Hello,

We pack dry goods at about forty sites and stack most of the cartons by hand. We want a palletizing station with a collaborative robot arm, standing on a base that a fork truck can move between lines. Expect 200 stations a year.

Cartons measure 300 x 200 to 400 x 300 mm, are 100 to 300 mm high and weigh up to 16 kg. They may be held only from above. Rate the arm for 20 kg, gripper included. Pallets are 1200 x 1000 x 144 mm, stacked to 1.8 m including the pallet, at six cartons a minute. Most sites use one pallet place beside the machine, and some use both sides. Each pallet must be sensed, and at the main place it must come to rest square.

Between the two pallet places the machine may be 900 mm wide, and 1.9 m long overall. Small stackers move it, so it may weigh 500 kg at most. Their tines are 125 x 50 mm.

Each site has a 230 V, 10 A socket and 6 bar air on an 8 mm hose. The tool face must follow ISO 9409-1-50-4-M6, since some sites have tools of their own. They may later add a 36 mm conduit along the arm.

The halls are dry but full of cardboard dust, so the arm needs IP54. People work alongside without a fence: ISO 10218 and IEC 60204-1 apply. If the mains fails, a held carton must stay held, and a trapped person must still be freed.

The builder is an automation firm with its own metal shop. Press tools are out at this volume, and two fitters assemble each station with hand tools.

Regards,
Packaging Engineering

# The design

**1. The pallet decides the reach**

The pallet's long side lies along the skid, with its near edge 45 mm from it. Its front edge rests in the plane of the skid's front end. It then spans 530 mm ahead of the arm's axis to 670 mm behind it, and 1,440 mm outward. The farthest small carton has its centre 520 mm back and 1,340 mm out, a radius of 1,437 mm. The wrist runs 188.5 mm beside the base axis, so the arm's own plane needs 1,425 mm.

With the short side along the skid, the same carton needs 1,575 mm, where J2 can no longer hold 16 kg plus the 3.8 kg tool continuously.

The links are 897 and 744.5 mm, and the wrist adds 138.5 mm, for 1,780 mm in all. The spare length serves the top and bottom layers.

**2. A fixed column, at the middle of the stack**

With the tool down, the foam's face hangs 368.5 mm below the J5 axis. That axis works from 613 mm high (100 mm carton, first layer) to 2,169 mm (top layer). The shoulder stands at 1,366.5 mm, close to the middle. Setting down the farthest top carton with 50 mm of lift needs 1,543 mm from shoulder to J4, and the links give 1,641.5. A lifting column would add an axis for nothing. The far row must be laid first.

**3. Payload rated by reach**

20 kg at 1,780 mm is 349 N m, and the arm's own weight brings J2 to about 715 N m. A larger gear would carry that, but no carton is ever placed there. I keep a size 40 gear (586 N m lasting, 841 peak) and let the controller refuse moves outside a chart: 20 kg to 1,480 mm, falling to 12.5 kg at full reach.

| Joint | Motor x ratio x 0.75 | Gear, lasting | Brake at the output |
|---|---|---|---|
| J1, J2 | 6.5 x 160 x 0.75 = 780 N m | 586 | 1,440 |
| J3 | 2.7 x 160 x 0.75 = 324 | 281 | 640 |
| J4 to J6 | 0.9 x 100 x 0.75 = 67.5 | 64 | 120 |

J3 is the tight one. With the forearm level and 20 kg on it, it needs about 313 N m, over its lasting figure and under its 484 peak. Without the 16 kg carton it takes 174, and the cubic mean of the two is 262 N m.

At 3,200 rpm and 160:1, J1 to J3 turn at 120°/s. The wrist reaches 220°/s.

From the pose drawn, J2 alone would swing the gripper into the cabinet's front after some 97°. The farthest carton of the first layer needs 110°, with the elbow opened, so a fixed stop would cost reach. The controller must keep arm and gripper off the cabinet instead.

**4. One joint design in three sizes**

Gear, motor, brake and encoders sit on one hollow axis. A motor beside the gear would shorten the joint but widen it and add a belt. Here a tube that turns with the output shields the loom from the motor shaft.

Once a joint is built, its own gear covers the screws to the next housing. So bolts stand ready in the next port, and the output flange has keyholes. It drops over the bolt heads and turns 10° (15° in the wrist). A dowel reaches the end of a groove, and a set screw bars its way back. An open spanner tightens the bolts through the gap under the rubber band. Twelve M6 bolts at 11 kN hold 12 x 11,000 x 0.15 x 0.079 = 1,560 N m by friction, against 1,440 from the J1 and J2 brakes. That is only 8% more, on an assumed friction of 0.15 and with sealant on the faces, so the slip torque is to be tested. Whether dowel and set screw can bear the rest has to be worked out.

Against dust there is a band over each gap, a V-ring behind it and a gasket under each cap.

**5. The column carries the arm; the cabinet only covers**

The openings for covers and a panel would weaken a sheet cabinet that carried the arm. Instead a 250 x 250 x 6 mm steel column stands on the deck and passes through the cabinet roof. The arm's 246 mm foot sets its width. At 841 N m it is stressed to 2 MPa.

The controller, battery buffer and supply stand behind the column. Screen and switches are on the rear slope.

Cardboard dust can burn, so filter mats cover the fan's grille and the door's vents. The fan blows inward. Blowing outward, it would draw dust in through the niche's open window and the gap round the column. Hook tape holds the mats, and the air presses both against the sheet.

The column stands almost wholly over the front fork opening, so the 15 mm deck must pass its moment to runners and sides. I accept that to keep the arm near the pallet's middle.

**6. Forks, feet and tipping**

The two side openings clear 126 mm above the floor. Beside the levelling feet, 227 and 360 mm of length remain for the tines.

With its weight taken on the centreline, the loaded station resists tipping over the side feet with 459 x 9.81 x 0.33 = 1,490 N m, against J2's 841. Braking adds a sideways push at shoulder height, so stability is still to be tested. J2's brake can put in 1,440 N m, which leaves 50 for that push, so the side without the beam needs a pull-out foot too. It must come out ahead of the second pallet place, from a sleeve of its own, since the beam's is full in transport; its reach has to be worked out.

**7. A stop that slides away**

A rail on the floor would need refitting at every move. A 60 x 100 x 5 mm beam slides out of a sleeve at the skid's front instead. Its stop pad lies flush with the sleeve's back, so the pallet touches two places far apart and sits square. A foot at the beam's end also widens the stance. For transport the beam goes in by 463 to 563 mm.

A sensor with background suppression in each deck hood looks 30° down at the pallet's edge.

**8. Holding and stopping a carton**

Side clamps need finger room between cartons, and the brief allows holding only from above, so the gripper is a vacuum pad. Its 286 x 159 mm foam fits the smallest carton. Its 28 cells of 969 mm² hold 814 N at 30 kPa, against 157 N of carton.

Sideways force is the real limit. Slowing at half a g peels with 16 x 4.9 x 0.165 = 13 N m. The foam's four rows of cells bear (678 − 157) x 0.08 = 42 N m at 25 kPa; three rows would bear 21. The fourth row makes the gripper 163 mm wide. With 20 mm side walls the tool would pass 4 kg, and a full carton takes 16 of the 20. With 10 mm walls it weighs 3.8 kg, and two ribs under the gripper's roof take the adapter's screws.

Slamming the brakes could still exceed 42 N m, so the stop button or a loss of mains makes the motors ramp down first, fed by the battery if need be. Delayed relay contacts then cut the power.

The air valve is bistable and stays where it is without power. To free a person, a key switch lets the drives take the arm's weight before the brakes open. The arm then yields at 50 mm/s.

**9. Cables and hoses**

Power and signals run inside the arm as loose cores, gripped only at each length's ends, with a slack loop behind every output flange. The air hose and the vacuum switch's lead run outside, through eyes on three straps. The straps and a bracket at the tool flange carry four holders for the later conduit.

**Making it**

- Joint housings, elbow and arm tubes: sand-cast A356, machined at the joints. Patterns suit 200 to 600 a year, and cores give the hollow shapes.
- Flanges, carriers, rings and foot: turned 6061-T6. Rotor shafts: turned C45.
- Skid: S235, laser-cut, bent and sawn, then welded. Cabinet: 2 mm DC01. No press tools.
- Caps: moulded PC-ABS. J6's comes from the small cap's tool and is drilled for a status lens.
- Bands: cut from extruded EPDM tube.
- Bought: gears, frameless motors, brakes, encoders, bearings, controller, gripper, valve, sensors, filter mats and feet.

**Assembly and service**

1. Weld and paint the skid; fit feet, beam and sensors.
2. Fit the electrical gear, lower the cabinet over the column and connect it through door and hatch.
3. Build each joint on the bench.
4. Hang the joints from the foot upward, threading the loom and laying its loop before each flange is turned home.
5. Plug in the boards from the rear; fit caps, bands and tool.

Drive boards are reached under the caps. Door and hatch face the main pallet place, so it must be empty for service.

**Check against the brief**

- 20 kg over the whole pallet: met by calculation for J2, 1,425 of 1,480 mm. Not shown yet for J3, which relies on its empty return: its 262 of 281 N m leaves out acceleration. Its mean over a real cycle has to be worked out, and its temperature is to be tested.
- 1.8 m stack: met, far row first.
- Six cartons a minute: to be tested. About 7 m of travel at a mean 1 m/s, plus 1 s to grip and release, gives 8 of the 10 s.
- Width 900, length 1,900: met, 790 mm between the pallets and 1,703 mm, which leaves 197 mm of length for the second foot. The sleeve, ahead of the pallets, is 1,120 mm wide.
- 500 kg: 443 kg estimated without the second foot, the scanners and the air tank, to be weighed with them.
- Tines: met, 227 and 360 mm for 125, and 126 mm for 50. Tool face: met, four M6 on a 50 mm circle, 63 mm boss, 31.5 mm recess and 6 mm pin hole. Conduit: met, four NW36 holders.
- Pallet sensed on both sides: met by layout. Square stop at the main place: met, as the pallet's 1,000 mm edge bears on its first 120 mm and again between 710 and 930 mm; the other side has only the sleeve's end.
- Cartons held from above: met by calculation, 814 N against 157 N.
- 230 V, 10 A: 750 W expected, or 3.3 A; peaks to be tested.
- 6 bar on an 8 mm hose: the inlet fits; the pressure left at the gripper is to be tested.
- No press tools: met. Two fitters with hand tools: to be tested, as the cabinet must be lifted over the column. At some 50 kg it needs a hand hoist.
- IP54: to be tested.
- No fence, ISO 10218, IEC 60204-1: missed as long as the laser scanners and the second foot are lacking, and then to be tested. The model sets no limit on the tool's working speed yet, and J1's 120°/s makes 3 m/s at the farthest carton; the controller needs one. Measured contact forces may demand less speed, and then the rate falls. Laser scanners must slow the arm while anyone is near. A stack hides its far side from the skid, so each pallet place needs one at its outer front corner as well; their exact places have to be worked out.
- Carton held without mains: missed if the site's air fails too, as the ejector needs it all the time; otherwise to be tested. An air tank with a check valve isn't in the model yet, and its size has to be worked out from the gripper's air use. If a drive itself fails, the brakes stop the arm alone and a full carton may come off, even with the pad's 42 N m; a brake stop is to be tested.
- Freeing a person: missed if a drive is dead, or the battery while the mains is off; otherwise to be tested. The key switch needs working drives and, without mains, the battery. So each brake needs a release button with its own battery, working in short pulses while helpers bear the arm's weight. Its circuit and its place in the joint have to be worked out; how far the arm sinks is to be tested.
- Also open: the loom's life in twist, the deck's stiffness under the column, and the dust and heat in the cabinet with its filter mats in place, which are to be measured.

The model that follows doesn't have the scanners, release buttons, air tank and second foot yet. Its release has to wait for them.

design.py (build123d, millimetres) builds the pieces and their assembly, and ends with product, the parts list, where each made piece names the folder of its shop programs. Its other words: bodies: what moves as one, the first standing still; joins: how the copies of a body hold; joints: a tree, each at 0 in the pose drawn; couples: gears, screws, belts and cables; cables: drawn only; order: each copy with the way it comes from, and how far; show: about six seconds of the product at work; yearly: how many are made in a year; spec: the ratings, loads, sizes and flows of such a product; drives: what moves each axis; tools: tool points with their payload. Part 1 of 4:

FILE: design.py
"""Cobot palletizing station: a six-axis arm for 20 kg on a cabinet and a forkable skid, with a vacuum gripper."""
import math
from functools import cache
from types import SimpleNamespace as Sizes

from build123d import *


# ---- Arm: axes and pose
SHOULDER_HEIGHT, UPPER_ARM, FOREARM, WRIST_OFFSET, FLANGE_LINK = 196.5, 897, 744.5, 188.5, 120.5
SWING, LEAN, BEND, PITCH, ROLL, SPIN = -3.5, 12, 103.5, -2, -11.5, 0  # J1 to J6, from the arm standing straight up
# The payload includes the 3.8 kg tool, and is rated by reach, so that J2 holds it on its lasting 586 N m on every layer; the controller refuses a move outside this chart:
#   reach       1300   1400   1480   1540   1780
#   kg            20     20     20   18.5   12.5
#   J2, N m      527    560    586    584    584
#   J2, deg/s2    90     75     65     65     60    the most that stays under its peak of 841 N m, with the inertia of arm, load and rotor
PAYLOAD, ARM_SPEED, WRIST_SPEED = 20, 120, 220

# ---- Screws: pitch, tap drill, clearance hole, cap head diameter, key
METRIC = {m: Sizes(pitch=p, core=c, free=f, head=h, key=k) for m, p, c, f, h, k in (
    (3, 0.5, 2.5, 3.4, 5.5, 2.5), (4, 0.7, 3.3, 4.5, 7, 3), (5, 0.8, 4.2, 5.5, 8.5, 4), (6, 1, 5, 6.6, 10, 5),
    (8, 1.25, 6.8, 9, 13, 6), (10, 1.5, 8.5, 11, 16, 8), (12, 1.75, 10.2, 13.5, 18, 10), (20, 2.5, 17.5, 22, 30, 17))}
HEXAGON = {m: Sizes(across=a, high=h, washer=w, washer_t=t) for m, a, h, w, t in ((4, 7, 2.8, 9, 0.8), (5, 8, 3.5, 10, 1), (6, 10, 4, 12, 1.6))}  # DIN 6900 bolts with a captive washer
SUNK_HEAD, BUTTON_HEAD = 2.24, 1.9  # times the thread
SLIP, PORT_PLAY, SEAT_K5, BOND, EDGE = 0.04, 0.12, 0.012, 0.06, 0.5  # on the diameter: close pilot, bolted pilot, bearing seat, glue gap; lead-in chamfer
TIGHT, STRETCH = 0.0022, 0.02  # as shares of the diameter: press fit in aluminium; grip of a rubber ring, whose bore is drawn as it is when free
GRIP_SQUEEZE, SEAT_J5 = 0.06, 0.004  # share by which a harness grip is larger than its hole; seat of a cable tube's lightly loaded bearing
SPIGOT, PILOT_DEPTH, RUBBER, SEAM_GAP = 4, 6, 2, 0.8  # a port's spigot and bore; depth of a band's seat; squeezed gasket
BOARD, GASKET, CAP_WALL, CAP_DRAFT, CAP_FLOOR = 1.6, 1, 2.6, 1, 3
CAP_SCREWS = (0, 120, 240)  # angles from the port
PILLARS, BRAKE_SCREW, MOTOR_LEAD, BRAKE_LEAD = (90, 180, 270), 0, 45, 68
ROTOR_SCREWS, COLLAR, END_PLAY, BEARING_WIDTH, ENCODER_RING, AIR_GAP, GEAR_PILOT = 4, 2, 2, 7, 3, 0.5, 2.5
FLOAT, LIP_SQUEEZE, POST_GRIP = 0.5, 0.5, 6  # room under the rear bearing's outer ring; a V-ring's lip; thread that a heat post's screw takes
BOARD_GAP, BOARD_M, STANDOFF, PAD_SQUEEZE, GRIP_COLLAR = 3, 3, 4.2, 0.5, 1  # under a board; its screws; hole of a clinch standoff
GROOVE_PLAY = 0.2  # of a lock pin in its groove
LENS = Sizes(d=24, hole=20, shank=19.8, high=1.2)  # the status light in the cap of J6
PORT_TAPER = 3  # a port narrows by this much a side toward the barrel's axis


def joint_size(**given):
    """One size of joint. z runs from the output flange's outer face to the cap, x toward the side port. The inside is"""
    s = Sizes(**given)
    s.r, s.top = s.d / 2, s.front + s.rear
    s.seam = s.top - s.cap
    s.output = s.ring + s.hub  # the gear's output face
    s.gear_seat = s.output + s.gear_rise
    s.seat = s.gear_seat + s.carrier_flange  # the housing's mounting ring
    s.ring_end = s.seat + s.ring_t
    s.gear_end = s.gear_seat + s.gear_depth
    s.input = s.gear_end + s.input_out
    s.rotor = s.input + COLLAR
    s.stack = s.rotor + 2
    s.hub_end = s.rotor + s.stack_l + 4
    s.end_wall = s.hub_end + s.winding + 1
    s.carrier_end = s.end_wall + s.end_t
    s.bearing = s.carrier_end - END_PLAY - BEARING_WIDTH
    s.flats_start = s.carrier_end + s.brake_h / 2 + 1
    s.reader = s.carrier_end + s.ear + s.pillar
    s.shaft_end = s.reader - AIR_GAP
    s.motor_ring = s.shaft_end - ENCODER_RING
    s.steady_seat = s.shaft_end - s.steady_w  # the cable tube's bearing, in the end of the motor shaft
    s.output_ring = s.reader + BOARD + AIR_GAP
    s.output_ring_bore = s.steady_d - 0.5
    s.tube_end = s.output_ring + ENCODER_RING
    s.sink = s.reader + 6
    s.bolts = [(k + 0.5) * 360 / s.n for k in range(s.n)]
    s.lock_at = s.bolts[s.lock_bolt] + 0.7 * 360 / s.n  # the lock pin, between a keyhole and the next bolt
    s.lock_out = s.lock_long - s.ring
    s.groove = s.lock_out + 0.5
    s.key_depth = s.key_screw - s.ring - HEXAGON[s.m].washer_t
    return s


# The harness has no jacket: loose, finely stranded ETFE cores for 48 V round a signal quad. Up to the elbow 4 x 3.3 mm2, beyond it 6 x 0.75 mm2. Diameters, and the radius of the cores' circle
ARM_WIRES, WRIST_WIRES = Sizes(cores=4, power=2.9, signal=2.8, r=3.1), Sizes(cores=6, power=1.8, signal=2.2, r=2.25)
ARM_CABLE, TIGHTEST = 14, 3.05  # from the controller; a lead's least radius, in diameters

# rated: the gear's lasting average torque; peak: its repeated peak, to which the drive board limits the current. The motors give more at 75 % efficiency
# amps: the motor's rms current at these two torques. gap: under the band, between flange and housing. v_ring: size, width of the body, height of the lip
# wires: the harness in the cable tube; port_wires: that in the port, where its slack loop has this half width and lies this deep
# lock: the lock pin, the bolt that it follows, and its set screw. posts: angles of the heat posts, whose screws lie clear of the thermal pad
LARGE = joint_size(  # J1 and J2
    name="Large", d=188, front=129.5, rear=126, port=104, wall=5, ring=9, band=15, gap=8.5, blend=12, port_t=17, pilot=140,
    n=12, m=6, pcd=158, key_screw=22, twist=10, lock=8, lock_long=16, lock_bolt=4, lock_m=5, lock_screw=20,
    cap=22, slant=4, cap_edge=8, cap_rim=17, cap_pcd=172, cap_m=4, cap_pocket=8, boss=7, boss_deep=16,
    gear=40, ratio=160, rated=586, peak=841, gear_od=170, gear_flange=14, gear_body=140, gear_rise=30, gear_depth=40, gear_bore=46, gear_screw=35,
    out_d=118, out_pcd=100, out_m=8, out_screw=30, out_pilot=60, hub=7, v_ring=("V-120L", 6, 6.5), input_d=72, input_out=8, input_pcd=62, input_m=5, input_screw=65,
    carrier_flange=8, carrier_d=146, ring_t=16, motor_d=138, end_t=12, lead_r=56, lead_d=9.5, core=4.3, loop=43, loop_depth=17,
    stator_d=130, stack_l=50, winding=6.5, air_d=98, rotor_bore=72, slots=24, motor="6.5 N m, 13 N m peak, 3200 rpm, 1500 W", amps=(28, 40),
    bearing_d=50, bearing_od=65, shaft_bore=42, flats=47, ring_bore=46, tube_d=34, tube_bore=22, tube_seat=33, steady_d=30, steady_w=7,
    brake=9, brake_d=88, brake_h=27, ear=3, pillar_m=4, pillar_pcd=98, pillar=30, post_d=20, post_pcd=118, posts=(135, 225), encoder_d=64, wires=ARM_WIRES, port_wires=ARM_WIRES,
    grams=Sizes(case=5200, output=1540, input=660, stator=1900, rotor=1350, brake=620, disc=90, bearing=26, steady=13, reader=25, ring=40))
MEDIUM = joint_size(  # J3
    name="Medium", d=152, front=105, rear=102, port=84, wall=4.5, ring=8, band=12, gap=6.5, blend=10, port_t=14, pilot=116,
    n=12, m=5, pcd=132, key_screw=18, twist=10, lock=6, lock_long=14, lock_bolt=4, lock_m=4, lock_screw=16,
    cap=22, slant=4, cap_edge=7, cap_rim=15, cap_pcd=136, cap_m=4, cap_pocket=8, boss=7, boss_deep=16,
    gear=32, ratio=160, rated=281, peak=484, gear_od=142, gear_flange=11, gear_body=115, gear_rise=25, gear_depth=32, gear_bore=36, gear_screw=25,
    out_d=97, out_pcd=82, out_m=6, out_screw=25, out_pilot=49, hub=8, v_ring=("V-95A", 6.8, 6), input_d=60, input_out=7, input_pcd=52, input_m=4, input_screw=45,
    carrier_flange=6, carrier_d=121, ring_t=12, motor_d=108, end_t=12, lead_r=44, lead_d=7.5, core=3.4, loop=36, loop_depth=17,
    stator_d=100, stack_l=30, winding=6, air_d=75, rotor_bore=62, slots=24, motor="2.7 N m, 6.5 N m peak, 3200 rpm, 750 W", amps=(14, 23),
    bearing_d=40, bearing_od=52, shaft_bore=32, flats=37, ring_bore=36, tube_d=28, tube_bore=22, tube_seat=27, steady_d=25, steady_w=4,
    brake=4, brake_d=78, brake_h=27, ear=3, pillar_m=4, pillar_pcd=98, pillar=30, post_d=14, post_pcd=94, posts=(110, 225), encoder_d=54, wires=WRIST_WIRES, port_wires=ARM_WIRES,
    grams=Sizes(case=2950, output=870, input=370, stator=760, rotor=310, brake=450, disc=60, bearing=16, steady=3.5, reader=25, ring=30))
SMALL = joint_size(  # J4, J5 and J6
    name="Small", d=100, front=83.5, rear=70, port=55, wall=4, ring=7, band=9, gap=5.5, blend=7, port_t=12, pilot=70,
    n=8, m=4, pcd=82, key_screw=16, twist=15, lock=5, lock_long=12, lock_bolt=0, lock_m=4, lock_screw=12,
    cap=26, slant=10, cap_edge=5, cap_rim=11, cap_pcd=87, cap_m=3, cap_pocket=6.4, boss=5, boss_deep=11,
    gear=20, ratio=100, rated=64, peak=107, gear_od=90, gear_flange=8, gear_body=70, gear_rise=19, gear_depth=25, gear_bore=21, gear_screw=20,
    out_d=58, out_pcd=47, out_m=5, out_screw=20, out_pilot=31, hub=6, v_ring=("V-60A", 5.5, 5), input_d=40, input_out=5, input_pcd=33, input_m=3, input_screw=30,
    carrier_flange=4, carrier_d=75, ring_t=10, motor_d=74, end_t=11, lead_r=30, lead_d=5, core=1.8, loop=22, loop_depth=11,
    stator_d=70, stack_l=18, winding=5, air_d=51, rotor_bore=40, slots=18, motor="0.9 N m, 2.4 N m peak, 3700 rpm, 300 W", amps=(6, 10),
    bearing_d=25, bearing_od=37, shaft_bore=18, flats=22.6, ring_bore=22, tube_d=14, tube_bore=10, tube_seat=13, steady_d=12, steady_w=4,
    brake=1.2, brake_d=52, brake_h=16, ear=2, pillar_m=3, pillar_pcd=66, pillar=18, post_d=10, post_pcd=64, posts=(142, 225), encoder_d=36, wires=WRIST_WIRES, port_wires=WRIST_WIRES,
    grams=Sizes(case=980, output=260, input=140, stator=270, rotor=110, brake=150, disc=25, bearing=11, steady=1.5, reader=12, ring=12))
LOCKED_PORTS = (LARGE, SMALL)  # the housings whose port takes an output flange

# ---- Half-round boards. The sockets stand on top, along the straight edge at x = front, and face the open half of the joint, where the port is.
# All take crimped contacts: Mega-Fit 30 A each at most, Micro-Fit 10.5 A. A kind of socket: from its first column to its last, heights of its rows,
# how far its plug stands out, how deep a contact lies, and its pegs' places along the edge and back from it
MEGA_FIT_6, MEGA_FIT_4, MICRO_FIT_6, MICRO_FIT_3, MICRO_FIT_2, JST_PH, JST_GH = (Sizes(span=w, rows=h, plug=s, deep=d, pegs=p, back=k) for w, h, s, d, p, k in (
    (11.4, (3.65, 9.35), 16, 15, (-5.7, 5.7), 9.15), (5.7, (3.65, 9.35), 16, 15, (0,), 9.15),
    (6, (2.2, 5.2), 8, 8, (0,), 5.14), (6, (2.2,), 8, 8, (0,), 5.14), (3, (2.2,), 8, 8, (0,), 5.14), (6, (2.5,), 3, 4, (), 0), (5, (2,), 3, 3, (), 0)))
PEG, GRIP_RIM, BUSH_WALL, BUSH_LONG = 3, 3.5, 1, 6  # a socket's peg; metal round a harness grip; the bush in a cable tube's mouth
# Each socket by its kind and y. screws and encoder: x and y. pad: x, length and width of the thermal pad, behind the motor's socket. grip: hole of both grips; tab: x and y of the port's
POWER_BOARD = Sizes(name="Arm", joints=(MEDIUM, LARGE), r=68, front=11, notch=7.5, bite=9.5, sink_t=5, pad=(-25, 20, 42), grip=14, tab=(41, -41),
                    wrist=(MICRO_FIT_6, -15.5), tube=(MEGA_FIT_4, -29.5), port=(MEGA_FIT_4, -43), port_signal=(JST_PH, -55.5), motor=(MEGA_FIT_6, 17.5), brake=(JST_GH, 32.6), tube_signal=(JST_PH, 43.8),
                    encoder=(-8, 52), screws=[(-4, 35), (-24, -30), (-60, 0), (-12, -58)])
WRIST_BOARD = Sizes(name="Wrist", joints=(SMALL,), r=45.5, front=9, notch=5.5, bite=6.5, sink_t=3, pad=(-14, 12, 26), grip=10, tab=(27, -25),
                    tube=(MICRO_FIT_6, -13.1), port=(MICRO_FIT_6, -27.4), port_signal=(JST_GH, -39.4), motor=(MICRO_FIT_3, 14.4), brake=(JST_GH, 27), tube_signal=(JST_GH, 37.4),
                    encoder=(-11, 34), screws=[(-3, 35), (-12, -20), (-40, 0)])
TOOL_BOARD = Sizes(r=34, front=0, turn=45, tube=(MICRO_FIT_2, 25.3), tube_signal=(JST_GH, 15), buttons=(JST_GH, 6), socket=(JST_GH, -11.5), screws=[(-22, 17), (-12, -26)])
CLIP = Sizes(x=21, y=-2, bore=4.8, t=1, wide=9, screw=8.5, long=6)  # the P-clip beside the tool board: its eye, how far off its screw stands, and that screw's length
for b in (POWER_BOARD, WRIST_BOARD):
    for s in b.joints:
        s.drive, s.board = b, s.sink + b.sink_t + BOARD_GAP

# ---- Elbow, tubes and the bright rings that join them to the ports
ELBOW = Sizes(d=120, port=87, port_t=14, pilot=84, n=8, m=5, pcd=100, bolts=[22.5 + 45 * k for k in range(8)], wall=5)
ELBOW.drop = LARGE.port + LARGE.front - MEDIUM.front - (WRIST_OFFSET - SMALL.front - SMALL.port)
# Sections round the bend: inner x, z; outer x, z; half width
ELBOW_ROWS = [(76, 5, -76, 28, 76.3), (76, 0, -76, 0, 76), (76, -4, -75.5, -29, 75.7), (76.5, -8, -74, -60, 75), (77, -11, -66, -91, 73.5), (78, -13.5, -47, -119, 71.5),
              (79.5, -15.5, -16, -136, 68.5), (81.5, -17, 19, -141, 65.5), (84, -18, 54, -140, 62.5), (87, -18.5, 87, -138.5, 60), (91, -18.5, 118, -138, 59.8)]
SHOULDER_RING = Sizes(name="Shoulder", port=LARGE, ring=10, band=20, floor=7, bore=162, screw=16, m=6, cross=20)
UPPER_RING = Sizes(name="Upper arm", port=MEDIUM, ring=10, band=18, floor=8, bore=134, screw=16, m=5, cross=16)
ELBOW_RING = Sizes(name="Elbow", port=ELBOW, ring=8, band=17, floor=6, bore=103, screw=14, m=5, cross=14)
WRIST_RING = Sizes(name="Wrist", port=SMALL, ring=7, band=12, floor=5, bore=84, screw=12, m=3, cross=12)
for c in (SHOULDER_RING, UPPER_RING, ELBOW_RING, WRIST_RING):
    c.high, c.r = c.ring + c.band, c.port.d / 2 - RUBBER
    c.tip = c.floor + c.port.m + 0.5  # the tube's spigot stops clear of the screw heads
    c.cross_z = (c.tip + c.high) / 2 - 0.5
    c.sink = 0.4
# Rows: distance from the first port's face, outside radius
UPPER_TUBE = Sizes(length=UPPER_ARM - LARGE.port - MEDIUM.port, ends=(SHOULDER_RING, UPPER_RING), wall=4, spigot_wall=9,
                   flare=[(34, 93.5), (62, 85), (112, 80)], waist=[(250, 77), (450, 76)])
FORE_TUBE = Sizes(length=FOREARM - ELBOW.port - SMALL.port, ends=(ELBOW_RING, WRIST_RING), wall=3.5, spigot_wall=8,
                  flare=[(27, 59.5), (60, 53.5), (115, 50.5)], waist=[(200, 48.5), (480, 48.5)])

# ---- Foot and tool
FOOT = Sizes(d=246, flange=28, high=SHOULDER_HEIGHT - LARGE.front, room=176, pcd=216, m=10, screw=45, bolts=[30 + 60 * k for k in range(6)],
             pocket_r=115, pocket_w=40, pocket_arc=11, dowel=8, dowels=(60, 240), socket_z=14, socket_stem=12, loop=50)
TOOL = Sizes(long=FLANGE_LINK - SMALL.front, body=30, boss=63, room=21, pcd=50, m=6, recess=31.5, recess_depth=6, dowel=6,  # ISO 9409-1-50-4-M6
             bolts=(45, 135, 225, 315), side_z=-10, socket=0, buttons=(81, 99), side_m=8, board_screw=10)
BRACKET = Sizes(t=3, bend=4, reach=88, wide=40, drop=34, r=35, holder_z=20)
EXTENSION = Sizes(long=155, d=36, root=2, flange=70, t=8, spigot=7, bore=25, threads=[67.5 + 90 * k for k in range(4)], dowel=16)
ADAPTER = Sizes(long=112, wide=94, t=10, corner=6, pitch=(92, 74))
GRIPPER = Sizes(long=290, wide=163, high=65, slot=9, foam=15, cap=8, floor=3, chamber=143, rib=(12, 13), cells=(4, 7), cell=38, opening=32, corner=8,
                screws=[(47, -7), (76.5, -20), (76.5, -41)], plug=(36, -35), inlet=(-34, 62), switch=(-34, 86), inlet_m=10, roof=6)
HOLDER = Sizes(wide=58, thick=30, high=62, bore=42, axis=33)
STRAP = Sizes(wide=19, t=0.8, liner=1.5, liner_wide=26, squeeze=0.4, saddle=32, eye=-80, eye_out=9.3, lead_eye=7.5, slot=(4, 11), slots=12)
STRAPS = [("Upper arm", UPPER_TUBE, 262, -55, "shut"), ("Forearm", FORE_TUBE, 238, 90, "open"), ("Wrist", FORE_TUBE, 558, 90, "shut")]

# ---- Skid; x = 0 is the cabinet's front wall
DECK, SKID_DEPTH, DECK_T, SKID_REAR, SKID_FRONT, SKID_WIDE, SIDE_T, LIP = 148, 140, 15, -1360, 165, 790, 6, 22
RUNNERS = [(SKID_REAR, -1222), (-700, -480), (-123, SKID_FRONT)]
RUNNER_T, RUNNER_BEND = 5, 6
FEET_X, FEET_Y, FOOT_M = (-1120, -193), 330, 20
LEVELLERS = {"Rear": (120, 180), "Front": (120, 145), "Beam": (90, 155)}  # diameter, height
SPARE_FOOT, SPARE_HOLES = (128, -200), (-1330, 300)
FOOT_BOSS = Sizes(d=50, t=20)  # under the deck, for the short stems of the front feet
SLEEVE = Sizes(long=1120, wide=80, wall=5, slot=(232, 527), slot_z=-92, slot_w=7, screws=(143, 193))
BEAM = Sizes(start=-60, end=1440, wide=60, high=100, wall=5, r=10, pitch=50, index=(606, 656, 706, 756), m=6, hole=7.5, hole_z=-58, cap=2)
# The beam is as rolled: 0.6 off in width, 0.8 in height, 0.9 of bow in the sleeve. It goes in with 4 of play beside the two back strips, and the glides drawn back.
# The glides then lift it until it just clears the roof, and its two screws draw it to the front wall
SLIDE = Sizes(wide=20, t=6, back_z=28)
GLIDE = Sizes(y=(-30, 535), m=10, long=40, pad=(8, 2), nut=5, play=0.5)
BEAM.x, BEAM.z = SKID_FRONT + SLEEVE.wide - SLEEVE.wall - BEAM.wide / 2, DECK - SLEEVE.wall - GLIDE.play - BEAM.high / 2
BEAM_STOP = Sizes(x=15, y=505, m=8, block=40, wide=10, high=25, run=10)  # a screw in the sleeve's floor, and the block under the beam that meets it after this run
PALLET_STOP = Sizes(y=1260, long=220, high=60, t=BEAM.x - BEAM.wide / 2 - SKID_FRONT)  # flush with the sleeve's back
LUG = Sizes(y=1340, z=70, t=15, long=95, wide=100, corner=20, foot=58)
SENSOR = Sizes(x=47, y=355, wide=44, high=52, t=2, plate=(70, 52), plate_t=4, screws=57, pitch=20, lead=(12, -12))
# The sensor in its hood looks down at the 144 high pallet's edge board, 45 beyond the skid; a slot sets it from 20 to 40 degrees. Without a pallet the floor is out of its range
EYE = Sizes(body=(12, 20, 32), middle=(-7, 3, 28), tilt=30, lens=10, holes=(-4, 25.4), bracket=(16, 36, 46), slot=(3.8, 12.4, 1.8))
BUSHES = {"Lead": (7, SENSOR.plate_t, 4), "Hose": (12, 2, 8.4), "Hood": (7, 2, 4), "Deck": (24, DECK_T, 20), "Roof": (36, 5, 31)}  # rubber bushes: hole, wall, bore
EARTH = Sizes(washer=0.7, lug=0.8, ring=11, barrel=5, reach=18)
EARTH.deck = {"mains": (-215, 150), "controller": (-660, -40), "supply": (-640, 50), "shell": (-1200, 160), "door": (-920, 160), "hatch": (-190, 185)}
EARTH.shell = (365, -210)  # from the door's middle
EARTH_STUD, DECK_LEAD = (-2, 290), (-70, -20)

# ---- Cabinet and what stands in it
CABINET = Sizes(long=1310, wide=430, high=930, t=2, round=25, bend=2, slope=315, flange=46, screws_x=(-1280, -880, -430, -32), screws_y=90, screw_out=26)
TOP = DECK + CABINET.high
COLUMN = Sizes(x=-365, wide=250, wall=6, r=12, top=TOP + 92, plate=20, holes=(32, 92), hole_m=5, hole_grip=6)
NICHE = Sizes(y=77, z=201, wide=174, high=354, deep=105, unit_y=20, unit_z=25, screws=28, ports=88, window=(35, 53, (46, 72, 14)))
# Two covers in the far side, behind and before the column. Each hangs by keyholes on two shoulder screws until its own screws are in
DOOR = Sizes(name="Door", x=-880, z=330, wide=640, high=480, screws=(-1, 0, 1), vents=3)
HATCH = Sizes(name="Hatch", x=-190, z=270, wide=280, high=420, screws=(-1, 1), vents=0)
COVER = Sizes(lap=25, vent=(120, 6), vent_rows=8, vent_pitch=(150, 16), hang=70, lift=12, shoulder=7, head=11, handle=120, handle_z=90, earth=(35, 50))
LAMP = Sizes(x=-925, y=135, d=48, base=24, m=22)
GLAND, AIR_INLET = (-127, 55), (-172, 42)
BOX = Sizes(x=-176, long=120, wide=200, high=122, wall=3, screws=(100, 180), feet=(60, 120), lead=(25, 0), front=[(3, 48), (31, 42), (80, 42), (80, 14)])
HOOD = Sizes(long=150, wide=260, high=62, t=2, x=13, hole=42, hole_x=-8, hose=(-45, 60), lead=(-45, 40))
CONTROLLER = Sizes(x=-900, y=-30, size=(410, 307, 235), screws=(440, 240))
SUPPLY = Sizes(x=-600, y=130, size=(99, 82, 30), screws=(115, 50), earth=(15, -30), stud=(8, 3))
BUFFER = Sizes(x=-1210, y=-40, size=(260, 130, 150), screws=290)
VALVE = Sizes(x=-760, y=170, size=(130, 22, 58), screws=146, ports=36, coils=104)
HOSE, SWITCH_LEAD = 8, 3.5
FAN = Sizes(z=480, wide=120, t=25, screws=105, slot=8, pitch=14)
MAT = Sizes(t=10, fan=130, vent=(450, 148))  # filter mats: outside the fan's grille, between its screws, and behind the door's vents
PANEL = Sizes(screen=(-45, 215), window=(192, 138), screws=(204, 150), stop=(140, 215), switch=(140, 110), release=(140, 320), hole=22.4)  # on the rear slope


# ================================================================ Sketch helpers
UP = (Align.CENTER, Align.CENTER, Align.MIN)
DOWN = (Align.CENTER, Align.CENTER, Align.MAX)


def polar(r, angle, z=0):
    return (r * math.cos(math.radians(angle)), r * math.sin(math.radians(angle)), z)


def around(pcd, angles, z=0):
    return [polar(pcd / 2, a, z) for a in angles]


def evenly(n, start=0):
    return [start + k * 360 / n for k in range(n)]


def corners(pitch, z=0, at=(0, 0)):
    return [(at[0] + i * pitch[0] / 2, at[1] + j * pitch[1] / 2, z) for i in (-1, 1) for j in (-1, 1)]


def outline(rows):
    """The corners of a turned section. A row is (r, z), (r, z, chamfer), or (r, z, "arc") for a point on an arc between its neighbours."""
    points = []
    for before, row, after in zip([rows[-1], *rows], rows, [*rows[1:], rows[0]]):
        if len(row) == 3 and row[2] != "arc":
            for other in (before, after):
                share = row[2] / math.dist(row[:2], other[:2])
                points.append((row[0] + (other[0] - row[0]) * share, row[1] + (other[1] - row[1]) * share))
        elif not points or row != points[-1]:
            points.append(row)
    return points


def section(rows):
    """A turned section as a face on the XZ plane."""
    points = outline(rows)
    spots, edges = [Vector(p[0], 0, p[1]) for p in points + points[:1]], []
    for k, p in enumerate(points):
        if len(p) == 3:
            edges[-1] = Edge.make_three_point_arc(*spots[k - 1:k + 2])
        else:
            edges.append(Edge.make_line(spots[k], spots[k + 1]))
    return Face(Wire(edges))


def ring_rows(bore, d, z0, z1, edge=0):
    rows = [(bore / 2, z0), (d / 2, z0), (d / 2, z1), (bore / 2, z1)]
    return [(*p, edge) if edge and p[0] else p for p in rows]


def make_ring(bore, d, high, edge=0):
    with BuildPart() as ring:
        revolve(section(ring_rows(bore, d, 0, high, edge)), Axis.Z)
    return ring.part


def thread_depth(m, engaged):
    """Full thread in a blind hole for a screw that enters this far."""
    return engaged + 1.5 * METRIC[m].pitch


def drill_depth(m, engaged):
    return engaged + 3 * METRIC[m].pitch + 0.2


@cache
def blind_thread(m, engaged):
    """The room of a blind tapped hole that goes down from z = 0: thread, tap drill and its point."""
    core, thread, deep = METRIC[m].core / 2, thread_depth(m, engaged), drill_depth(m, engaged)
    return Solid.revolve(section([(0, 0), (m / 2, 0), (m / 2, -thread), (core, -thread), (core, -deep), (0, -deep - 0.36 * core)]), 360, Axis.Z)


def radial(r, angle, z):
    """A place on a round wall, with z pointing out of it."""
    return Location(Plane(polar(r, angle, z), x_dir=(0, 0, 1), z_dir=polar(1, angle)))


FLIP = Rot(180, 0, 0)


# ================================================================ Joints
def port_of(s):
    return radial(s.port, 0, s.front)


def seam_of(s, lift=0):
    """The slanted face between housing and cap; it rises toward the port."""
    return Plane((0, 0, s.seam + lift), x_dir=polar(1, -s.slant)[:1] + (0, math.sin(math.radians(s.slant))), z_dir=(-math.sin(math.radians(s.slant)), 0, math.cos(math.radians(s.slant))))


def seam_z(s, x):
    return s.seam + x * math.tan(math.radians(s.slant))


def housing_skin(s, start, end):
    """Barrel and side port, blended."""
    with BuildPart() as skin:
        revolve(section(ring_rows(0, s.d, start, end)).rotate(Axis.Z, 180), Axis.Z)
        neck = section([(0, 0), (s.r - PORT_TAPER, 0), (s.r, s.port), (0, s.port)])
        revolve(radial(0, 0, s.front) * neck, Axis((0, 0, s.front), (1, 0, 0)))
        crease = [e for e in skin.edges() if e.geom_type not in (GeomType.LINE, GeomType.CIRCLE)]
        fillet(crease, s.blend)
    return skin.part


def housing_room(s, stock=0, out=5):
    """The cored room. With stock, the faces that are machined stand in by that much; it runs out past the three mouths."""
    inner, skirt, bore, end = s.r - s.wall, s.gear_od / 2 + 0.75 - stock, s.carrier_d / 2 - stock, seam_z(s, s.r) + out
    with BuildPart() as room:
        revolve(section([(0, s.ring - out), (skirt, s.ring - out), (skirt, s.seat - stock), (bore, s.seat - stock), (bore, s.ring_end),
                         (inner, s.ring_end, 2), (inner, end), (0, end)]).rotate(Axis.Z, 180), Axis.Z)
        with BuildPart(mode=Mode.ADD):
            with BuildSketch(Plane.YZ):
                with Locations((0, s.front)):
                    Circle(s.r - PORT_TAPER - s.wall)
            extrude(amount=s.port - s.port_t)
            with Locations(radial(0, 0, s.front)):
                Cylinder(s.pilot / 2 - 3, s.port, align=UP)
            split(bisect_by=Plane.XY.offset(s.ring_end + 3))
        with Locations(radial(s.port - s.port_t + 2, 0, s.front)):  # the mouth, which leaves the mounting ring whole
            Cylinder(s.pilot / 2 - 3, s.port_t - 2 + out, align=UP)
        for x, y, _ in around(s.cap_pcd, CAP_SCREWS):  # bosses for the cap screws, run out to the wall along the pull
            with BuildSketch(Plane.XY.offset(seam_z(s, x) - s.boss_deep)):
                with Locations((x, y)):
                    Circle(s.boss)
                if abs(y) > 1:
                    Polygon((x - s.boss, y), (x + s.boss, y), (x + s.boss + 2, y * 1.3), (x - s.boss - 2, y * 1.3), align=None)
                else:
                    Polygon((x, -s.boss), (s.d, -s.boss), (s.d, s.boss), (x, s.boss), align=None)
            extrude(amount=s.top + out, dir=(0, 0, 1), mode=Mode.SUBTRACT)
    return room.part


def cap_screw_length(s):
    return 2.5 * s.cap_m + 2 if s.cap_m == 4 else 10


def cap_engaged(s):
    return cap_screw_length(s) - CAP_FLOOR - SEAM_GAP


@cache
def _housing(name):
    s = SIZES[name]
    skin, room = housing_skin(s, s.ring + s.gap, s.top), housing_room(s)
    with BuildPart() as housing:
        add(skin)
        add(room, mode=Mode.SUBTRACT)
        split(bisect_by=seam_of(s), keep=Keep.BOTTOM)
        revolve(section(ring_rows(s.d - 2 * RUBBER, s.d + 2, 0, s.ring + s.band)), Axis.Z, mode=Mode.SUBTRACT)  # seat of the band
        with Locations((0, 0, s.seat)):
            Cone(s.carrier_d / 2 + EDGE, s.carrier_d / 2, EDGE, align=UP, mode=Mode.SUBTRACT)
        with Locations(*around(s.pcd, evenly(s.n), s.seat - 1)):
            Cylinder(s.m / 2, s.ring_t + 4, align=UP, mode=Mode.SUBTRACT)
        with Locations(port_of(s)):
            add(port_holes(s, s.key_depth) + ([lock_cuts(s)] if s in LOCKED_PORTS else []), mode=Mode.SUBTRACT)
        for x, y, _ in around(s.cap_pcd, CAP_SCREWS):
            with Locations((x, y, seam_z(s, x))):
                Cylinder(s.cap_m / 2, 2, align=UP, mode=Mode.SUBTRACT)
                add(blind_thread(s.cap_m, cap_engaged(s)), mode=Mode.SUBTRACT)
    return housing.part


def port_holes(p, engaged):
    """What is machined into a port's face: the pilot bore with its lead-in, and the tapped circle."""
    pilot = Solid.revolve(section([(0, 0), (p.pilot / 2 + EDGE, 0), (p.pilot / 2, -EDGE), (p.pilot / 2, -PILOT_DEPTH), (0, -PILOT_DEPTH)]), 360, Axis.Z)
    return [pilot, *(Pos(at) * blind_thread(p.m, engaged) for at in around(p.pcd, p.bolts))]


def lock_groove(s):
    """Start, middle and end of the way that a lock pin goes in a port's face while the flange is turned home."""
    return [polar(s.pcd / 2, s.lock_at - share * s.twist) for share in (1, 0.5, 0)]


def lock_thread(s, r):
    """A place on the axis of the set screw that crosses the groove just behind the pin."""
    return radial(r, s.lock_at - math.degrees(math.asin((s.lock + s.lock_m + GROOVE_PLAY) / s.pcd)), -s.lock_out / 2 - 1)


def lock_wall(s):
    return s.r - s.pilot / 2 + 3


def lock_cuts(s):
    """The groove in a port's face and the thread through its wall"""
    with BuildPart() as cuts:
        with BuildSketch():
            SlotArc(Edge.make_three_point_arc(*lock_groove(s)), s.lock + GROOVE_PLAY)
        extrude(amount=s.groove, dir=(0, 0, -1))
        with Locations(lock_thread(s, s.r + 1)):
            Cylinder(s.lock_m / 2, lock_wall(s) + 2, align=DOWN)
    return cuts.part


def make_housing(s):
    return _housing(s.name)


def cap_skin(s):
    """The cap as a solid: drafted wall, rounded raised rim, sunk middle, three screw pockets."""
    low, lean, bend = seam_z(s, -s.r) - 2, math.tan(math.radians(CAP_DRAFT)), s.cap_edge
    edge = s.r - lean * (s.top - bend - s.seam)
    with BuildPart() as skin:
        revolve(section([(0, low), (s.r + lean * (s.seam - low), low), (edge, s.top - bend), (edge - 0.3 * bend, s.top - 0.29 * bend, "arc"), (edge - bend, s.top),
                         (s.r - s.cap_rim + 2, s.top), (s.r - s.cap_rim, s.top - 1), (0, s.top - 1)]).rotate(Axis.Z, 180), Axis.Z)
        split(bisect_by=seam_of(s, SEAM_GAP))
        for x, y, _ in around(s.cap_pcd, CAP_SCREWS):
            floor = seam_z(s, x) + SEAM_GAP + CAP_FLOOR
            with Locations((x, y, floor)):
                Cone(s.cap_pocket / 2 - 0.2, s.cap_pocket / 2 + 0.3, s.top + 1 - floor, align=UP, mode=Mode.SUBTRACT)
                Cylinder(METRIC[s.cap_m].free / 2, 2 * CAP_FLOOR, align=DOWN, mode=Mode.SUBTRACT)
    return skin.part


def cap_room(s):
    low, lean, bend, roof = seam_z(s, -s.r) - 2, math.tan(math.radians(CAP_DRAFT)), s.cap_edge - 2, s.top - 1 - CAP_WALL + 0.4
    edge = s.r - CAP_WALL - lean * (roof - bend - s.seam)
    with BuildPart() as room:
        revolve(section([(0, low), (s.r - CAP_WALL + lean * (s.seam - low), low), (edge, roof - bend), (edge - 0.3 * bend, roof - 0.29 * bend, "arc"),
                         (edge - bend, roof), (0, roof)]).rotate(Axis.Z, 180), Axis.Z)
        for angle in CAP_SCREWS:  # screw bosses, joined to the wall
            with BuildSketch(Plane.XY.offset(low - 1)):
                with Locations(Pos(polar(s.cap_pcd / 2 + 5, angle)) * Rot(0, 0, angle)):
                    SlotCenterToCenter(10, s.cap_pocket + 3)
            extrude(amount=s.top - low + 1, taper=-CAP_DRAFT, mode=Mode.SUBTRACT)
    return room.part


def make_cap(s):
    skin, room = cap_skin(s), cap_room(s)
    with BuildPart() as cap:
        add(skin)
        add(room, mode=Mode.SUBTRACT)
    return cap.part


def make_hand_cap():
    """The small cap, drilled for the status lens."""
    blank = make_cap(SMALL)
    with BuildPart() as cap:
        add(blank)
        with Locations((0, 0, SMALL.top)):
            Cylinder(LENS.hole / 2, 2 * CAP_WALL, align=DOWN, mode=Mode.SUBTRACT)
    return cap.part


def make_status_lens():
    """It spreads the light of the drive board's lamp."""
    with BuildPart() as lens:
        revolve(section([(0, -CAP_WALL), (LENS.shank / 2, -CAP_WALL, 0.3), (LENS.shank / 2, 0), (LENS.d / 2, 0), (LENS.d / 2, LENS.high, EDGE), (0, LENS.high)]), Axis.Z)
    return lens.part


def gasket_holes(s):
    return [(x / math.cos(math.radians(s.slant)), y) for x, y, _ in around(s.cap_pcd, CAP_SCREWS)]


def make_gasket(s):
    """Flat gasket under the cap"""
    long = 1 / math.cos(math.radians(s.slant))
    with BuildPart() as gasket:
        with BuildSketch():
            Ellipse((s.r - 0.4) * long, s.r - 0.4)
            Ellipse((s.r - s.wall) * long, s.r - s.wall, mode=Mode.SUBTRACT)
            with Locations(*gasket_holes(s)):
                Circle(s.boss - 0.3)
                Circle(METRIC[s.cap_m].free / 2, mode=Mode.SUBTRACT)
        extrude(amount=GASKET)
    return gasket.part


def flange_rows(s):
    bore, spigot, pilot = s.tube_seat / 2, (s.pilot - PORT_PLAY) / 2, (s.out_pilot - SLIP) / 2
    return [(bore, 0, EDGE), (spigot - 5, 0), (spigot - 5, -SPIGOT, EDGE), (spigot, -SPIGOT, EDGE), (spigot, 0), (s.r, 0, EDGE), (s.r, s.ring, EDGE),
            (s.out_d / 2, s.ring), (s.out_d / 2, s.output, EDGE), (pilot, s.output), (pilot, s.output + GEAR_PILOT, EDGE), (bore, s.output + GEAR_PILOT, EDGE)]


def keyhole_d(s):
    return HEXAGON[s.m].washer + 1


def make_output_flange(s):
    """The bright ring of a joint. Its keyholes drop over bolts that stand in the next port; a short turn brings its pin to the end of the port's groove."""
    with BuildPart() as flange:
        revolve(section(flange_rows(s)), Axis.Z)
        with BuildSketch():
            for angle in s.bolts:
                screw, head = Vector(polar(s.pcd / 2, angle)), Vector(polar(s.pcd / 2, angle + s.twist))
                SlotCenterPoint((screw + head) / 2, head, METRIC[s.m].free)
                with Locations(head):
                    Circle(keyhole_d(s) / 2)
            with Locations(polar(s.pcd / 2, s.lock_at)):
                Circle(s.lock / 2)
            with PolarLocations(s.out_pcd / 2, s.n):
                Circle(METRIC[s.out_m].free / 2)
        extrude(amount=s.output, mode=Mode.SUBTRACT)
    return flange.part


def cable_tube_rows(s):
    bore, front, seat, ring = s.tube_bore / 2, round(s.tube_seat * (1 + TIGHT), 2) / 2, (s.steady_d + SEAT_J5) / 2, (s.output_ring_bore - BOND) / 2
    return [(bore, 0, 0.3), (front, 0, EDGE), (front, s.output + GEAR_PILOT), (s.tube_d / 2, s.output + GEAR_PILOT), (s.tube_d / 2, s.steady_seat), (seat, s.steady_seat),
            (seat, s.output_ring), (ring, s.output_ring), (ring, s.tube_end), (bore, s.tube_end, 0.3)]


def make_cable_tube(s):
    """Turns with the output and shields the harness from the motor shaft. A ball bearing steadies its end, just under the absolute encoder's ring"""
    with BuildPart() as tube:
        revolve(section(cable_tube_rows(s)), Axis.Z)
    return tube.part


def carrier_rows(s):
    body, stator, pilot, stack_end = s.gear_body / 2, s.stator_d / 2, (s.carrier_d - PORT_PLAY) / 2, s.stack + s.stack_l
    step = [(stator, s.gear_end + 1, EDGE), (body, s.gear_end + 1)] if stator < body else []
    shoulder = s.gear_end + 5 if stator < body else s.ring_end + 2
    return [(body, s.gear_seat, EDGE), (s.gear_od / 2, s.gear_seat, EDGE), (s.gear_od / 2, s.seat, EDGE), (pilot, s.seat), (pilot, shoulder),
            (s.motor_d / 2, shoulder + max(1, (s.carrier_d - s.motor_d) / 4)), (s.motor_d / 2, s.carrier_end, EDGE), (s.bearing_od / 2, s.carrier_end, EDGE), (s.bearing_od / 2, s.bearing - FLOAT),
            (s.bearing_od / 2 - 2, s.bearing - FLOAT), (s.bearing_od / 2 - 2, s.end_wall), (stator - 1.5, s.end_wall), (stator - 1.5, stack_end), (stator, stack_end), *step]


def make_motor_carrier(s):
    """The stepped barrel of the drive cartridge: it centres the gear, holds the stator and the rear bearing, and carries the brake and the heat sink."""
    with BuildPart() as carrier:
        revolve(section(carrier_rows(s)), Axis.Z)
        with Locations(*around(s.pcd, evenly(s.n), s.gear_seat)):
            Cylinder(METRIC[s.m].free / 2, s.carrier_flange, align=UP, mode=Mode.SUBTRACT)
        with Locations(*around(s.pillar_pcd, (*PILLARS, BRAKE_SCREW), s.carrier_end)):
            add(blind_thread(s.pillar_m, 2 * s.pillar_m - s.ear), mode=Mode.SUBTRACT)
        with Locations(*around(s.post_pcd, s.posts, s.carrier_end)):
            add(blind_thread(s.pillar_m, POST_GRIP), mode=Mode.SUBTRACT)
        with Locations(polar(s.lead_r, MOTOR_LEAD, s.end_wall)):
            Cylinder(s.lead_d / 2, s.end_t, align=UP, mode=Mode.SUBTRACT)
    return carrier.part


def shaft_rows(s):
    bore, spigot, hub, seat = (s.shaft_bore + SLIP) / 2, (s.gear_bore + 2 - SLIP) / 2, (s.rotor_bore - BOND) / 2, (s.bearing_d + SEAT_K5) / 2
    brake, ring, end = (s.bearing_d - 1 - BOND) / 2, (s.ring_bore - BOND) / 2, s.shaft_end
    return [(bore, s.input - GEAR_PILOT, 0.3), (spigot, s.input - GEAR_PILOT, EDGE), (spigot, s.input), (s.rotor_bore / 2 + 2, s.input), (s.rotor_bore / 2 + 2, s.rotor),
            (hub, s.rotor), (hub, s.hub_end, EDGE), (s.bearing_d / 2 + 1.2, s.hub_end), (s.bearing_d / 2 + 1.2, s.bearing), (seat, s.bearing),
            (seat, s.carrier_end - 1), (brake, s.carrier_end), (brake, s.motor_ring, 0.3), (ring, s.motor_ring), (ring, end, EDGE), (bore, end, 0.3)]


def make_rotor_shaft(s):
    """Hollow motor shaft, screwed to the gear's input; two flats drive the brake disc"""
    with BuildPart() as shaft:
        revolve(section(shaft_rows(s)), Axis.Z)
        with Locations(*around(s.input_pcd, evenly(ROTOR_SCREWS, 45), s.input)):
            Cylinder(METRIC[s.input_m].free / 2, s.hub_end - s.input, align=UP, mode=Mode.SUBTRACT)
        with Locations(*around(s.flats - BOND + 10, (0, 180), s.flats_start)):
            Box(10, s.bearing_d, s.shaft_end - s.flats_start, align=UP, mode=Mode.SUBTRACT)
    return shaft.part


def free_bore(seat):
    """The large bands need less stretch: they lie shut in between two shoulders."""
    return round(seat - min(seat * STRETCH, RUBBER), 1)


def make_joint_band(s):
    return make_ring(free_bore(s.d - 2 * RUBBER), s.d, s.band - 0.3)


def half_round(b):
    """The plan of a board: a disc that is cut off at its straight edge."""
    with BuildSketch() as plan:
        Circle(b.r)
        with Locations((b.front, 0)):
            Rectangle(b.r, 3 * b.r, align=(Align.MIN, Align.CENTER), mode=Mode.SUBTRACT)
    return plan.sketch


def cap_bosses(b):
    return around(b.joints[0].cap_pcd, CAP_SCREWS[1:])


def peg_holes(b):
    sockets = [getattr(b, name) for name in ("tube", "port", "wrist", "motor") if hasattr(b, name)]
    return [(b.front - kind.back, y + peg) for kind, y in sockets for peg in kind.pegs]


def make_drive_board(b):
    plan = half_round(b)
    with BuildPart() as board:
        with BuildSketch():
            add(plan)
            with Locations((b.r / 2, 0)):
                SlotCenterToCenter(b.r, 2 * b.notch, mode=Mode.SUBTRACT)  # the harness comes up here
            with Locations(*cap_bosses(b)):
                Circle(b.bite, mode=Mode.SUBTRACT)
            with Locations(*b.screws):
                Circle(BOARD_M / 2 + 0.1, mode=Mode.SUBTRACT)
            with Locations(*peg_holes(b)):
                Circle(PEG / 2, mode=Mode.SUBTRACT)
        extrude(amount=BOARD)
    return board.part


def post_holes(b):
    """The two larger joints share one heat sink, so it has the holes of both."""
    return [at for s in b.joints for at in around(s.post_pcd, s.posts, b.sink_t)]


def make_heat_sink(b):
    """The plate under a drive board. It takes the bridge's heat from the pad to the posts, and holds both grips of the harness"""
    s, plan = b.joints[0], half_round(b)
    head = SUNK_HEAD * s.pillar_m / 2
    with BuildPart() as sink:
        with BuildSketch():
            add(plan)
            SlotCenterPoint((b.tab[0] / 2, b.tab[1]), b.tab, b.grip + 2 * GRIP_RIM)
            with Locations((0, 0), b.tab):
                Circle(b.grip / 2, mode=Mode.SUBTRACT)
            with Locations(*cap_bosses(b)):
                Circle(b.bite, mode=Mode.SUBTRACT)
            with Locations(*b.screws):
                Circle(STANDOFF / 2, mode=Mode.SUBTRACT)
            with Locations(*(at[:2] for at in post_holes(b))):
                Circle(METRIC[s.pillar_m].free / 2, mode=Mode.SUBTRACT)
        extrude(amount=b.sink_t)
        with Locations(*post_holes(b)):
            Cone(1, head, head - 1, align=DOWN, mode=Mode.SUBTRACT)
    return sink.part


def make_heat_post(s):
    """Two carry the heat sink and lead its heat into the motor carrier, and so to the housing"""
    return make_ring(METRIC[s.pillar_m].free, s.post_d, s.sink - s.carrier_end)


# ---- Bought units of a joint, the gear and the stator drawn in the joint's coordinates
def make_gear_case(s):
    body, out, cup = (s.gear_body - SLIP) / 2, s.out_d / 2 + 0.4, s.gear_end - 8
    with BuildPart() as case:
        revolve(section([(out, s.output + 1), (body, s.output + 1, 0.8), (body, s.gear_seat - s.gear_flange), (s.gear_od / 2, s.gear_seat - s.gear_flange, EDGE),
                         (s.gear_od / 2, s.gear_seat, EDGE), (body, s.gear_seat), (body, s.gear_end, 0.8), (s.input_d / 2 + 0.4, s.gear_end), (s.input_d / 2 + 0.4, cup),
                         (s.gear_bore / 2 + 3.4, cup), (s.gear_bore / 2 + 3.4, s.gear_seat), (out, s.gear_seat)]), Axis.Z)
        with Locations(*around(s.pcd, evenly(s.n), s.gear_seat)):
            Cylinder(METRIC[s.m].free / 2, s.gear_flange, align=DOWN, mode=Mode.SUBTRACT)
    return case.part


def make_gear_output(s):
    bore = s.gear_bore / 2 + 3.4
    with BuildPart() as output:
        revolve(section([(s.out_pilot / 2, s.output, EDGE), (s.out_d / 2, s.output, EDGE), (s.out_d / 2, s.gear_seat - 0.3), (bore, s.gear_seat - 0.3),
                         (bore, s.output + 3), (s.out_pilot / 2, s.output + 3)]), Axis.Z)
        with Locations(*around(s.out_pcd, evenly(s.n), s.output)):
            Cylinder(s.out_m / 2, 2 * s.out_m, align=UP, mode=Mode.SUBTRACT)
    return output.part


def make_gear_input(s):
    bore, cup = s.gear_bore / 2, s.gear_end - 7.6
    with BuildPart() as shaft:
        revolve(section([(bore, s.output + 4), (bore + 3, s.output + 4), (bore + 3, cup), (s.input_d / 2, cup), (s.input_d / 2, s.input, EDGE),
                         (bore + 1, s.input, EDGE), (bore + 1, s.input - 3), (bore, s.input - 3)]), Axis.Z)
        with Locations(*around(s.input_pcd, evenly(ROTOR_SCREWS, 45), s.input)):
            Cylinder(s.input_m / 2, 11, align=DOWN, mode=Mode.SUBTRACT)
    return shaft.part


def make_stator(s):
    out, air, a, b = (s.stator_d - BOND) / 2, s.air_d / 2, s.stack, s.stack + s.stack_l
    with BuildPart() as stator:
        revolve(section([(air, a), (air + 1.3, a), (air + 1.3, a - s.winding, 1.5), (out - 2.5, a - s.winding, 1.5), (out - 2.5, a), (out, a, 0.3), (out, b, 0.3),
                         (out - 2.5, b), (out - 2.5, b + s.winding, 1.5), (air + 1.3, b + s.winding, 1.5), (air + 1.3, b), (air, b)]), Axis.Z)
        with Locations((0, 0, a)):
            with PolarLocations(air, s.slots):
                Box(2, 1.2, s.stack_l, align=UP, mode=Mode.SUBTRACT)
    return stator.part


def make_rotor(s):
    return make_ring(s.rotor_bore, s.air_d - 1.2, s.stack_l + 4, 0.3)


def make_bearing_ring(bore, d, wide, outer):
    middle = (bore + d) / 2
    return make_ring(*((middle + 0.2, d) if outer else (bore, middle - 0.2)), wide, 0.3)


def make_rear_bearing(s, outer):
    return make_bearing_ring(s.bearing_d, s.bearing_od, BEARING_WIDTH, outer)


def make_tube_bearing(s, outer):
    return make_bearing_ring(s.steady_d, s.shaft_bore, s.steady_w, outer)


def make_wave_spring(s):
    return make_ring(s.bearing_od - 5, s.bearing_od - 0.6, END_PLAY)

def make_brake_body(s):
    hub, r = s.bearing_d / 2 + 2.5, s.brake_d / 2
    with BuildPart() as brake:
        revolve(section([(hub, 0), (r, 0), (r, s.brake_h, 1), (hub, s.brake_h), (hub, s.ear + 4), (r - 4, s.ear + 4), (r - 4, s.ear), (hub, s.ear)]), Axis.Z)
        with BuildSketch():
            with PolarLocations(s.pillar_pcd / 2 - 4, 4):
                SlotCenterToCenter(8, 2 * s.pillar_m + 1)
            Circle(r - 2, mode=Mode.SUBTRACT)
            with PolarLocations(s.pillar_pcd / 2, 4):
                Circle(METRIC[s.pillar_m].free / 2, mode=Mode.SUBTRACT)
        extrude(amount=s.ear)
    return brake.part


def make_brake_disc(s):
    hub = s.bearing_d / 2 + 2
    with BuildPart() as disc:
        revolve(section([(0, 0.5), (hub, 0.5), (hub, s.ear + 0.2), (s.brake_d / 2 - 5, s.ear + 0.2), (s.brake_d / 2 - 5, s.ear + 3.8), (hub, s.ear + 3.8),
                         (hub, s.brake_h), (0, s.brake_h)]), Axis.Z)
        Cylinder((s.bearing_d - 1) / 2, s.brake_h / 2 + 1, align=UP, mode=Mode.SUBTRACT)
        with BuildSketch():
            Circle((s.bearing_d - 1) / 2)
            Rectangle(s.flats, s.bearing_d, mode=Mode.INTERSECT)
        extrude(amount=s.brake_h, mode=Mode.SUBTRACT)
    return disc.part


def make_encoder_reader(s):
    """The round board between the two magnetic rings; it reads one on each side."""
    with BuildPart() as reader:
        with BuildSketch():
            Circle(s.encoder_d / 2 + 8)
            with Locations(*(Rot(0, 0, a) * Pos(s.pillar_pcd / 2 - 8, 0) for a in PILLARS)):
                SlotCenterToCenter(16, 2 * s.pillar_m + 1)
            Circle(s.steady_d / 2 + 1, mode=Mode.SUBTRACT)
            with Locations(*around(s.pillar_pcd, PILLARS)):
                Circle(METRIC[s.pillar_m].free / 2, mode=Mode.SUBTRACT)
        extrude(amount=BOARD)
        with Locations((s.encoder_d / 2 + 4, 0, BOARD)):
            Box(5, 12, 4, align=UP)  # keyed socket
    return reader.part


def make_encoder_ring(s, bore):
    return make_ring(bore, s.encoder_d, ENCODER_RING, 0.3)


def make_lip_seal(s):
    """V-ring on the output flange's hub; its lip runs on the gear's case, at the standard's fitted width of 8, 9 or 7."""
    (_, wide, high), r, bore, lip = s.v_ring, s.out_d / 2, free_bore(s.out_d) / 2, s.output + 1 + LIP_SQUEEZE
    with BuildPart() as seal:
        revolve(section([(bore, s.ring), (r + 0.7 * high, s.ring), (r + 0.9 * high, s.ring + 0.6 * wide), (r + 0.3 * high, s.ring + 0.65 * wide), (r + high, lip - 0.8),
                         (r + high - 0.8, lip), (r + 0.5, s.ring + wide), (bore, s.ring + wide)]), Axis.Z)
    return seal.part


def make_lock_pin(s):
    """A dowel, pressed into the output flange on the bench; it stays there"""
    return make_ring(0, s.lock, s.lock_long, EDGE)


def strands(w):
    """The strands of a harness: diameter, colour, pole, column in a socket from -1 to 1, and place in the bundle, whose plus cores lie toward x."""
    places = [Vector(at) for at in around(2 * w.r, evenly(w.cores, 90 + 180 / w.cores))]
    cores = [Sizes(d=w.power, colour="red plastic" if at.X > 0 else "black plastic", pole=1 if at.X > 0 else -1, column=round(at.Y / places[0].Y), at=at) for at in places]
    return [*cores, Sizes(d=w.signal, colour="grey plastic", pole=0, column=0, at=Vector())]


def make_harness_grip(s):
    """Rubber insert with a hole for each strand. One holds each end of a length of harness, so that no twist or pull reaches its plugs."""
    hole, long = s.drive.grip, s.drive.sink_t
    shank = round(hole * (1 + GRIP_SQUEEZE), 1) / 2
    with BuildPart() as grip:
        revolve(section([(0, GRIP_COLLAR), (hole / 2 + 1.5, GRIP_COLLAR, 0.3), (hole / 2 + 1.5, 0), (shank, 0), (shank, -long, 0.5), (0, -long)]), Axis.Z)
        for strand in strands(s.wires):
            with Locations(strand.at):
                Cylinder(strand.d / 2, 3 * long, mode=Mode.SUBTRACT)
    return grip.part


def make_tube_bush(s):
    """Open bush in the cable tube's mouth: the strands turn and slide in it"""
    r, shank = s.tube_bore / 2, round(s.tube_bore * (1 + GRIP_SQUEEZE), 1) / 2
    with BuildPart() as bush:
        revolve(section([(r - BUSH_WALL, GRIP_COLLAR, 0.8), (r + 1.5, GRIP_COLLAR, 0.3), (r + 1.5, 0), (shank, 0), (shank, -BUSH_LONG, EDGE), (r - BUSH_WALL, -BUSH_LONG, 0.3)]), Axis.Z)
    return bush.part


def make_thermal_pad(b):
    return rounded_box((*b.pad[1:], BOARD_GAP + PAD_SQUEEZE), 2)


SIZES = {s.name: s for s in (LARGE, MEDIUM, SMALL)}


# ================================================================ Links
def socket_rows(c):
    spigot = (c.port.pilot - PORT_PLAY) / 2
    return [(spigot - 4, -SPIGOT, EDGE), (spigot, -SPIGOT, EDGE), (spigot, 0), (c.port.d / 2, 0, EDGE), (c.port.d / 2, c.ring, EDGE), (c.r, c.ring),
            (c.r, c.high, EDGE), (c.bore / 2, c.high, EDGE), (c.bore / 2, c.floor), (spigot - 4, c.floor, EDGE)]


def head_room(p):
    return METRIC[p.m].head + 1


def make_tube_ring(c):
    """Screwed to a port; the tube's spigot goes into its collar, and a band hides the radial screws."""
    p, head = c.port, SUNK_HEAD * c.m / 2
    with BuildPart() as ring:
        revolve(section(socket_rows(c)), Axis.Z)
        with Locations(*around(p.pcd, p.bolts)):
            Cylinder(METRIC[p.m].free / 2, c.floor, align=UP, mode=Mode.SUBTRACT)
        with Locations(*around(p.pcd, p.bolts, c.floor)):
            Cylinder(head_room(p) / 2, c.high, align=UP, mode=Mode.SUBTRACT)
        with Locations(*(radial(c.r, a, c.cross_z) for a in evenly(p.n))):
            Cylinder(METRIC[c.m].free / 2, c.r - c.bore / 2 + 1, align=DOWN, mode=Mode.SUBTRACT)
        with Locations(*(radial(c.r + 0.5, a, c.cross_z) for a in evenly(p.n))):
            Cone(1, head + c.sink + 0.5, head + c.sink - 0.5, align=DOWN, mode=Mode.SUBTRACT)
    return ring.part


def make_tube_band(c):
    return make_ring(free_bore(2 * c.r), c.port.d, c.band)


def tube_outside(t):
    """The turned outline of an arm tube, from its first end to its second."""
    (a, b), (f0, f1, f2) = t.ends, t.flare
    first, second = (a.bore - SLIP) / 2, (b.bore - SLIP) / 2
    return [(first, a.tip, EDGE), (first, a.high), (f0[1], a.high, EDGE), f0[::-1], (f1[1], f1[0], "arc"), f2[::-1], *(w[::-1] for w in t.waist),
            (b.port.d / 2 - 0.5, t.length - b.high, EDGE), (second, t.length - b.high), (second, t.length - b.tip, EDGE)]


def tube_inside(t):
    """The cored room, from the second end back to the first."""
    (a, b), (_, f1, f2) = t.ends, t.flare
    first, second = a.bore / 2 - t.spigot_wall, b.bore / 2 - t.spigot_wall
    return [(second, t.length - b.tip), (second, t.length - b.high - 3), (b.port.d / 2 - 0.5 - t.wall, t.length - b.high - 25), *((r - t.wall, z) for z, r in t.waist[::-1]),
            (f2[1] - t.wall, f2[0]), (f1[1] - t.wall - 0.5, f1[0]), (f1[1] - t.wall - 0.5, a.high + 14), (first, a.high + 4), (first, a.tip)]


def tube_radius(t, z):
    rows = [t.flare[2], *t.waist, (t.length - t.ends[1].high, t.ends[1].port.d / 2 - 0.5)]
    return next(r0 + (r1 - r0) * (z - z0) / (z1 - z0) for (z0, r0), (z1, r1) in zip(rows, rows[1:]) if z <= z1)


def tube_threads(t):
    """The radial threads of both spigots: ring, place."""
    return [(c, radial(c.bore / 2, a, z)) for c, z in zip(t.ends, (t.ends[0].cross_z, t.length - t.ends[1].cross_z)) for a in evenly(c.port.n)]


def make_arm_tube(t):
    with BuildPart() as tube:
        revolve(section(tube_outside(t) + tube_inside(t)), Axis.Z)
        for ring in t.ends:
            with Locations(*(place for c, place in tube_threads(t) if c is ring)):
                Cylinder(ring.m / 2, t.spigot_wall + 1, align=DOWN, mode=Mode.SUBTRACT)
    return tube.part


ELBOW_PORT = Location(Plane((ELBOW.port, 0, -ELBOW.drop), x_dir=(0, 0, -1), z_dir=(1, 0, 0)))


def elbow_body(wall, short_a, short_b):
    """Lofted through ellipses that fan round the inner corner, and cut off this far short of its two faces."""
    faces = []
    for x0, z0, x1, z1, half in ELBOW_ROWS:
        inner, outer = Vector(x0, 0, z0), Vector(x1, 0, z1)
        across = (outer - inner).normalized()
        plane = Plane((inner + outer) / 2, x_dir=across, z_dir=across.cross(Vector(0, 1, 0)))
        faces.append(Face(Wire([Edge.make_ellipse(max((outer - inner).length / 2, half) - wall, half - wall, plane, a, a + 90) for a in evenly(4)])))
    with BuildPart() as body:
        loft(faces)
        with Locations((ELBOW.port - short_b, 0, -short_a)):
            Box(300, 300, 300, align=(Align.MAX, Align.CENTER, Align.MAX), mode=Mode.INTERSECT)
    return body.part


def elbow_room(out=5):
    inside = elbow_body(ELBOW.wall, MEDIUM.port_t, ELBOW.port_t)
    with BuildPart() as room:
        add(inside)
        for place, p in ((Location(), MEDIUM), (ELBOW_PORT, ELBOW)):
            with Locations(place * Pos(0, 0, -p.port_t - 2)):
                Cylinder(p.pilot / 2 - 3, p.port_t + 2 + out, align=UP)
    return room.part


def make_elbow():
    skin, room = elbow_body(0, 0, 0), elbow_room()
    with BuildPart() as elbow:
        add(skin)
        add(room, mode=Mode.SUBTRACT)
        add(port_holes(MEDIUM, MEDIUM.key_depth) + [lock_cuts(MEDIUM)], mode=Mode.SUBTRACT)
        with Locations(ELBOW_PORT):
            add(port_holes(ELBOW, ELBOW_RING.screw - ELBOW_RING.floor), mode=Mode.SUBTRACT)
    return elbow.part


def foot_rows():
    r, top = FOOT.d / 2, FOOT.high
    return [(FOOT.room / 2, 0, 1), (r, 0, 1), (r, FOOT.flange - 5), (r - 1.6, FOOT.flange - 0.6, "arc"), (r - 6, FOOT.flange + 3), (LARGE.r + 7, 46, "arc"), (LARGE.r, top - 3),
            (LARGE.r, top, EDGE), (LARGE.pilot / 2, top, EDGE), (LARGE.pilot / 2, top - LARGE.port_t), (FOOT.room / 2, top - LARGE.port_t - 6)]
